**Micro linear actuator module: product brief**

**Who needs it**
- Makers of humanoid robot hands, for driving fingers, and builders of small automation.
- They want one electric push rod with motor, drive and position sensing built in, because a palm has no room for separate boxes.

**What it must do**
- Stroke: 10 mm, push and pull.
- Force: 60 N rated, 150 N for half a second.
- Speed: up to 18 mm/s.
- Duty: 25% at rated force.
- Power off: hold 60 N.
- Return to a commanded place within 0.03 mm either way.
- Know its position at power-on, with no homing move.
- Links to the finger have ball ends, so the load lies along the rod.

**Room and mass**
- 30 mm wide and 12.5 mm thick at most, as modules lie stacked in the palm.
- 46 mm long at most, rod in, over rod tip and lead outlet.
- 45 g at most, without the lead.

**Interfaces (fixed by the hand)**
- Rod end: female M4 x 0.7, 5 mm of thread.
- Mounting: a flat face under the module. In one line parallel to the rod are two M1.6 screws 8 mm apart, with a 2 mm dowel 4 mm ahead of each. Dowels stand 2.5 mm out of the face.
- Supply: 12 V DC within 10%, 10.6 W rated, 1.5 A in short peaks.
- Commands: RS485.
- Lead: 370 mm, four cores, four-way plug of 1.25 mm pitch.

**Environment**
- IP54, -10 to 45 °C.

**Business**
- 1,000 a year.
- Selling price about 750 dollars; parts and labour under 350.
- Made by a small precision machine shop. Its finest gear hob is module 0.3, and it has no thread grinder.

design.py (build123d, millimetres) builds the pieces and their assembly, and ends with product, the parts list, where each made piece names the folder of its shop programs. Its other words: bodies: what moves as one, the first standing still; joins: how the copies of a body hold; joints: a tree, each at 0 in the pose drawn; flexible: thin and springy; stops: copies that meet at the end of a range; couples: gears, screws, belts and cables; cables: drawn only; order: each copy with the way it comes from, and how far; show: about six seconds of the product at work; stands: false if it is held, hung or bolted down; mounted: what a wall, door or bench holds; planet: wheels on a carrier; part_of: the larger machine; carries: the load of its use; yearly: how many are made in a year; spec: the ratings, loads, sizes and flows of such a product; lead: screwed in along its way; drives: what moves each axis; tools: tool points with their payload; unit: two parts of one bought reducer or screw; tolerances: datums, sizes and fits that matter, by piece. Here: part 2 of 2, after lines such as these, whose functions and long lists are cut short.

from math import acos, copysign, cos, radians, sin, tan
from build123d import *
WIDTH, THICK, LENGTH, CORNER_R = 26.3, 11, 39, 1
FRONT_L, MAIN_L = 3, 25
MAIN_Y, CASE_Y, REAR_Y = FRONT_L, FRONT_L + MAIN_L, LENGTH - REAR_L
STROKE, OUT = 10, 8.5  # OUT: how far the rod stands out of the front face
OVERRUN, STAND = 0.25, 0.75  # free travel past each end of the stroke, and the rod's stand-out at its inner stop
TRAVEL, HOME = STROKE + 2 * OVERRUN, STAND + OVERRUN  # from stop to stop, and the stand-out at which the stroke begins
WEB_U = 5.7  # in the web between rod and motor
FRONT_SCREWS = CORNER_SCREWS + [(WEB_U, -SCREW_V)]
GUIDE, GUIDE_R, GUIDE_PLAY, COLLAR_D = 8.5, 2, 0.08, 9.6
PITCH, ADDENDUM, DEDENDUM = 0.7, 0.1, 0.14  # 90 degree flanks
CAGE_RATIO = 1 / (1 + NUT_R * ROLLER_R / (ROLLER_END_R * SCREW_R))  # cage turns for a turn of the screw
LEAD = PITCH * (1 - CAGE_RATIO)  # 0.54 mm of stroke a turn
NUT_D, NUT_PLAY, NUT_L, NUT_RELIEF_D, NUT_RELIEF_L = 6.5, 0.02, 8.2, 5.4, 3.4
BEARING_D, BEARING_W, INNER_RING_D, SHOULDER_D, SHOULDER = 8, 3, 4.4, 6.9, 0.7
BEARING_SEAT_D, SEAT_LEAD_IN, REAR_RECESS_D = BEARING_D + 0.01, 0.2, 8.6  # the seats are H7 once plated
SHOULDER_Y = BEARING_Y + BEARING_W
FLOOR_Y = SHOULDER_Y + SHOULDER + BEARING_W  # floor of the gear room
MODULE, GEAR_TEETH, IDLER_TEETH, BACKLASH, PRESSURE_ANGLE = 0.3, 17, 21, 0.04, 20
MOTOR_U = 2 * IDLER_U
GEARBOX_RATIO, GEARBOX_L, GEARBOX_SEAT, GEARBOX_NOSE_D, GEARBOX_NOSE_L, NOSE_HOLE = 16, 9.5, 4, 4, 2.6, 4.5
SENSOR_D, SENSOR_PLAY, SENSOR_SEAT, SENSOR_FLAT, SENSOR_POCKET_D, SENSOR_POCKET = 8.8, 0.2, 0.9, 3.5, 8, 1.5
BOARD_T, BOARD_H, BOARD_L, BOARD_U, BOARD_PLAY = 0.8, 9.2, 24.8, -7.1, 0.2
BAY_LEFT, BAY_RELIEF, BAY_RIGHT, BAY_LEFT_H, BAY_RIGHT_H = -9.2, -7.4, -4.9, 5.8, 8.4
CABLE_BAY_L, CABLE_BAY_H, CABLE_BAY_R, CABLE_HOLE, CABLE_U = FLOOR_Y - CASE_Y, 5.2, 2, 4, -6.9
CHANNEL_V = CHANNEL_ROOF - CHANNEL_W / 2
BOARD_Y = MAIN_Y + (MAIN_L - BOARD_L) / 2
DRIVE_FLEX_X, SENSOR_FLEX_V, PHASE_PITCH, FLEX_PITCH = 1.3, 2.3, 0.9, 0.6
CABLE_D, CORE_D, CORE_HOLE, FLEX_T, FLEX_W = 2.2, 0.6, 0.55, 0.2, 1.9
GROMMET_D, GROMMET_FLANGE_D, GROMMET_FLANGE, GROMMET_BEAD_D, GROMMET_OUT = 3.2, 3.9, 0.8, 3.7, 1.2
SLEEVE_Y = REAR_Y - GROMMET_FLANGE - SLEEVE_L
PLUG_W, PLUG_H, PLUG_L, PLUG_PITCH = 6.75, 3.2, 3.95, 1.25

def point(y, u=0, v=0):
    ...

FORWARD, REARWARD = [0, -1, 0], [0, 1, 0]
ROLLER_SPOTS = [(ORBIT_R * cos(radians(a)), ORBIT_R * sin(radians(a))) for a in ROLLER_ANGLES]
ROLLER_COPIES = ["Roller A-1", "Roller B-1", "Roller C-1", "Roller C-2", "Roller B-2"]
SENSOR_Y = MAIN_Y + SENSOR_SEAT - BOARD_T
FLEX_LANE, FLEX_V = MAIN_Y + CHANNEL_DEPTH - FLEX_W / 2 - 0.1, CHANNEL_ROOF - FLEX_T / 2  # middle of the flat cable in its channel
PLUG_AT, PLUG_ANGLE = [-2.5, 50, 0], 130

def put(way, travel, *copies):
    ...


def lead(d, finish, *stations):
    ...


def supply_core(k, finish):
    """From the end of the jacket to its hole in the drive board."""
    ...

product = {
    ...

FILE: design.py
    # The drive knows the rod's place from power-on and stops it in 0.02 mm, so it meets neither stop in use.
    "stops": [{"joint": "rod", "at": STAND - OUT, "between": ["Rod-1", "Gear case-1"]},
              {"joint": "rod", "at": STAND + TRAVEL - OUT, "between": ["Rod-1", "Guide bush-1"]}],
    # The motor drives the rod; the train is listed from the rod back to the motor, at the mean lead
    "couples": [
        {"follows": "screw", "drive": "rod", "ratio": -360 / LEAD, "between": ["Screw shaft-1", "Roller A-1"]},
        {"follows": "cage", "drive": "rod", "ratio": -360 / LEAD * CAGE_RATIO, "between": ["Roller A-1", "Screw shaft-1"], "planet": True},
        {"follows": "idler", "drive": "screw", "ratio": -GEAR_TEETH / IDLER_TEETH, "between": ["Idler gear-1", "Drive gear-1"]},
        {"follows": "gearbox output", "drive": "idler", "ratio": -IDLER_TEETH / GEAR_TEETH, "between": ["Drive gear-2", "Idler gear-1"]},
        {"follows": "rotor", "drive": "gearbox output", "ratio": GEARBOX_RATIO,
         "between": ["Gearbox sun-1", "Gearbox carrier-1"], "unit": True},
    ],
    # 16 x 0.81 for the gearbox x 0.92 for the spur gears x 0.55 for the screw, on a lead of 0.54 mm, is 76 N for each mN m.
    # Less 0.08 mN m of drag, 1 mN m (0.56 A) gives 70 N; 2.4 mN m (1.33 A) gives 158 N even from rest, against the detent.
    # 15 mm/s at 60 N is 26700 rpm and 0.48 A, and takes 8.2 V; 18 mm/s is 32000 rpm, or 33300 at a lead 4% short.
    # There is no brake. Unpowered, 70 N comes back to the motor as 0.2 mN m at most; its detent and drag hold 0.33.
    # Duty is 25% at rated load: 3.5 W of heat while it runs, 1.3 W in the mean; the case rises 25 K in still air, the winding 48 K.
    # The drive limits the current to 1.33 A, for 1 s at most (I2t), falls back to 0.33 A in a stall, and cuts out at 85 C on the thermistor.
    "drives": [{"joint": "rod", "by": ["Motor stator-1", "Motor rotor-1"], "rated": 60, "peak": 150, "speed": 18}],
    "tools": [{"on": "Rod-1", "at": point(-OUT), "payload_kg": 6}],
    # 3.3 V: from the drive board's LDO40L, which is cooled through its pad; about 40 mA, for the controller, the transceiver and the sensors.
    # Motor: DRV8311H bridge (5 A peak, current sensed in each phase), by three 0.45 tracks of the flat cable, to the sockets on its pins.
    # Encoder: MA704 (3 kHz, 0.03 rad of lag at peak torque), for commutation and speed; A, B and PWM by the flat cable to the controller's timer.
    # Thermistor: at the motor's middle pin, by the flat cable to the controller's converter.
    # Rod position: two TLE493D on the drive board, 5 apart and 1.5 from the rod's magnet, on I2C. Direction and strength of its field
    #   (20 to 110 mT, averaged) give the rod's place absolutely, to 0.02 mm from one visit to the next; the position loop is closed on that.
    # Commands: RS485, on the white and green cores, past a 12 V bidirectional TVS diode on each, to the LTC2850.
    # There is no fan or stop button: the drive cuts out on overload, heat or silence, and the host fuses and cuts the 12 V.
    "cables": [
        *[supply_core(k, finish) for k, finish in enumerate(("red plastic", "black plastic", "white plastic", "green plastic"))],
        # Flat cable of three layers (phases, screen, signals), necked to 1.9 in the channel
        lead(FLEX_T, "#c98a1e plastic",
             (point(SENSOR_Y - FLEX_T / 2, MOTOR_U, SENSOR_FLEX_V), [0, 0, 1]),
             (point(SENSOR_Y - FLEX_T / 2, MOTOR_U, SENSOR_FLAT - FLEX_T), [0, 0, 1]),
             (point(FLEX_LANE - 0.3, MOTOR_U - 0.6, CHANNEL_V), [-1, 0.5, 0.6]),
             (point(FLEX_LANE, WEB_U, FLEX_V), [-1, 0, 0]),
             (point(FLEX_LANE, BAY_RIGHT, FLEX_V), [-1, 0, 0]),
             (point(FLEX_LANE, BOARD_U + BOARD_T + FLEX_T / 2, FLEX_V - 1.2), [0, 0, -1]),
             (point(BOARD_Y + DRIVE_FLEX_X, BOARD_U + BOARD_T + FLEX_T / 2), [0, 0, -1])),
        # The four-core lead is 370 long and is drawn as a short tail
        lead(CABLE_D, "black rubber",
             (point(SLEEVE_Y - 0.5, CABLE_U), REARWARD),
             (point(LENGTH + GROMMET_OUT, CABLE_U), REARWARD),
             ([*PLUG_AT[:2], PLUG_H / 2], [cos(radians(PLUG_ANGLE)), sin(radians(PLUG_ANGLE)), 0])),
    ],
    "order": [
        {"put": ["Gear case-1"]},
        put(FORWARD, 8, "Dowel-1", "Dowel-2"),
        put(FORWARD, 10, "Idler pin-1"),
        put(FORWARD, 6, "Bearing outer ring-1", "Bearing inner ring-1"),
        put(FORWARD, 12, "Screw shaft-1"),
        put(REARWARD, 8, "Shim-1"),
        put(REARWARD, 8, "Bearing outer ring-2", "Bearing inner ring-2"),
        put(REARWARD, 6, "Drive gear-1"),
        put(REARWARD, 4, "Lock nut-1"),
        {"group": "gear motor", "steps": [
            {"put": ["Motor stator-1", "Motor rotor-1"]},
            put(FORWARD, 4, "Encoder magnet-1"),
            put(REARWARD, 3, "Gearbox sun-1"),
            put(REARWARD, 6, "Gearbox ring-1", "Gearbox carrier-1")]},
        put(FORWARD, 10, "@gear motor"),  # bonded in a jig that holds it square and clocks it by its pins
        put(REARWARD, 5, "Drive gear-2"),
        put(REARWARD, 5, "Idler shim-1"),
        {"group": "idler", "steps": [{"put": ["Idler gear-1"]}, put(FORWARD, 3, "Idler outer ring-1", "Idler inner ring-1")]},
        put(REARWARD, 5, "@idler"),
        {"group": "rod", "steps": [
            {"put": ["Rod-1"]},
            put([-1, 0, 0], 2, "Rod magnet-1"),
            # Each greased roller goes down the nut's middle and snaps outward into the front carrier, which holds it.
            # The rollers of a set are graded alike to 0.002, and the set is tried on its screw before it goes into the rod.
            {"group": "roller set", "steps": [
                {"put": ["Roller nut-1"]},
                put(FORWARD, 3, "Carrier ring-1"),
                put(FORWARD, 2, "Retaining clip-1"),
                *[{"put": [copy], "path": [[-0.3 * u, 0, -0.3 * v], [0, NUT_L + 1, 0]]}
                  for copy, (u, v) in zip(ROLLER_COPIES, ROLLER_SPOTS)],
                put(REARWARD, 3, "Carrier ring-2"),
                put(REARWARD, 2, "Retaining clip-2")]},
            put(REARWARD, 12, "@roller set"),
            put(REARWARD, 3, "Nut retainer-1")]},
        {**put(FORWARD, 11, "@rod"), "lead": PITCH, "at": point(0)},
        put(FORWARD, 40, "Main housing-1"),
        put(REARWARD, 15, "Tie screw-1", "Tie screw-2", "Tie screw-3", "Tie screw-4"),
        put(FORWARD, 28, "Insulator-1"),
        # All wiring is done on the bench: the sleeve is crimped on the lead, the lead soldered to the drive board, and the flat cable
        # to both boards. The set goes in from the front, lead first; in the last 3 mm the sockets meet the motor's pins and the
        # flat cable enters its channel edgewise, and is stuck to the roof by its adhesive back. It comes out the same way.
        put(FORWARD, 36, "Strain relief-1"),
        {"group": "drive board", "steps": [{"put": ["Drive board-1"]}, put([-1, 0, 0], 3, "Thermal pad-1")]},
        put(FORWARD, 28, "@drive board"),
        {"group": "sensor board", "steps": [{"put": ["Sensor board-1"]}, put(REARWARD, 3, "Pin socket-1", "Pin socket-2", "Pin socket-3")]},
        put(FORWARD, 5, "@sensor board"),
        {"group": "rear plate", "steps": [{"put": ["Rear plate-1"]}, put(FORWARD, 6, "Grommet-1")]},
        put(REARWARD, 5, "@rear plate"),
        put(REARWARD, 8, "Cover screw-6", "Cover screw-7"),
        {"group": "front plate", "steps": [{"put": ["Front plate-1"]}, put(REARWARD, 8, "Rod seal-1"), put(REARWARD, 8, "Guide bush-1")]},
        put(FORWARD, 18, "@front plate"),
        put(FORWARD, 8, *[f"Cover screw-{k + 1}" for k in range(len(FRONT_SCREWS))]),
        put([0, 0, 1], 10, "Plug-1"),
    ],
    "show": [{"move": {"rod": HOME + share * STROKE - OUT}, "seconds": seconds} for share, seconds in ((0, 1.5), (1, 1.5), (0.5, 1), (0, 1))]
            + [{"move": {"rod": 0}, "seconds": 1}],
    "carries": [{"on": ["Rod-1"], "newtons": 60, "way": REARWARD}],
    "tolerances": {
        # The guide takes its size from the broach
        "Main housing": {"features": [{"at": [side * u, side * v, -MAIN_L / 2], "place": 0.03}
                                      for u, v in ((GUIDE / 2, 0), (0, GUIDE / 2)) for side in (1, -1)]},
        # One cutter finishes both bearing seats in one holding
        "Gear case": {"features": [{"at": [BEARING_SEAT_D / 2, 0, CASE_Y - y], "size": "H7", "position": 0.018}
                                   for y in (SHOULDER_Y - BEARING_W / 2, FLOOR_Y - BEARING_W / 2)]},
    },
    "spec": {
        "grams": 38,
        "size": [None, None, THICK], "volts": 12, "watts": 10.6, "ip": 54,
        "mates": [["Rod-1", "M4"], ["Main housing-1", "M1.6"]],
        "loads": [{"on": "Rod-1", "newtons": 150, "way": way, "at": point(-OUT)} for way in (REARWARD, FORWARD)],
    },
}
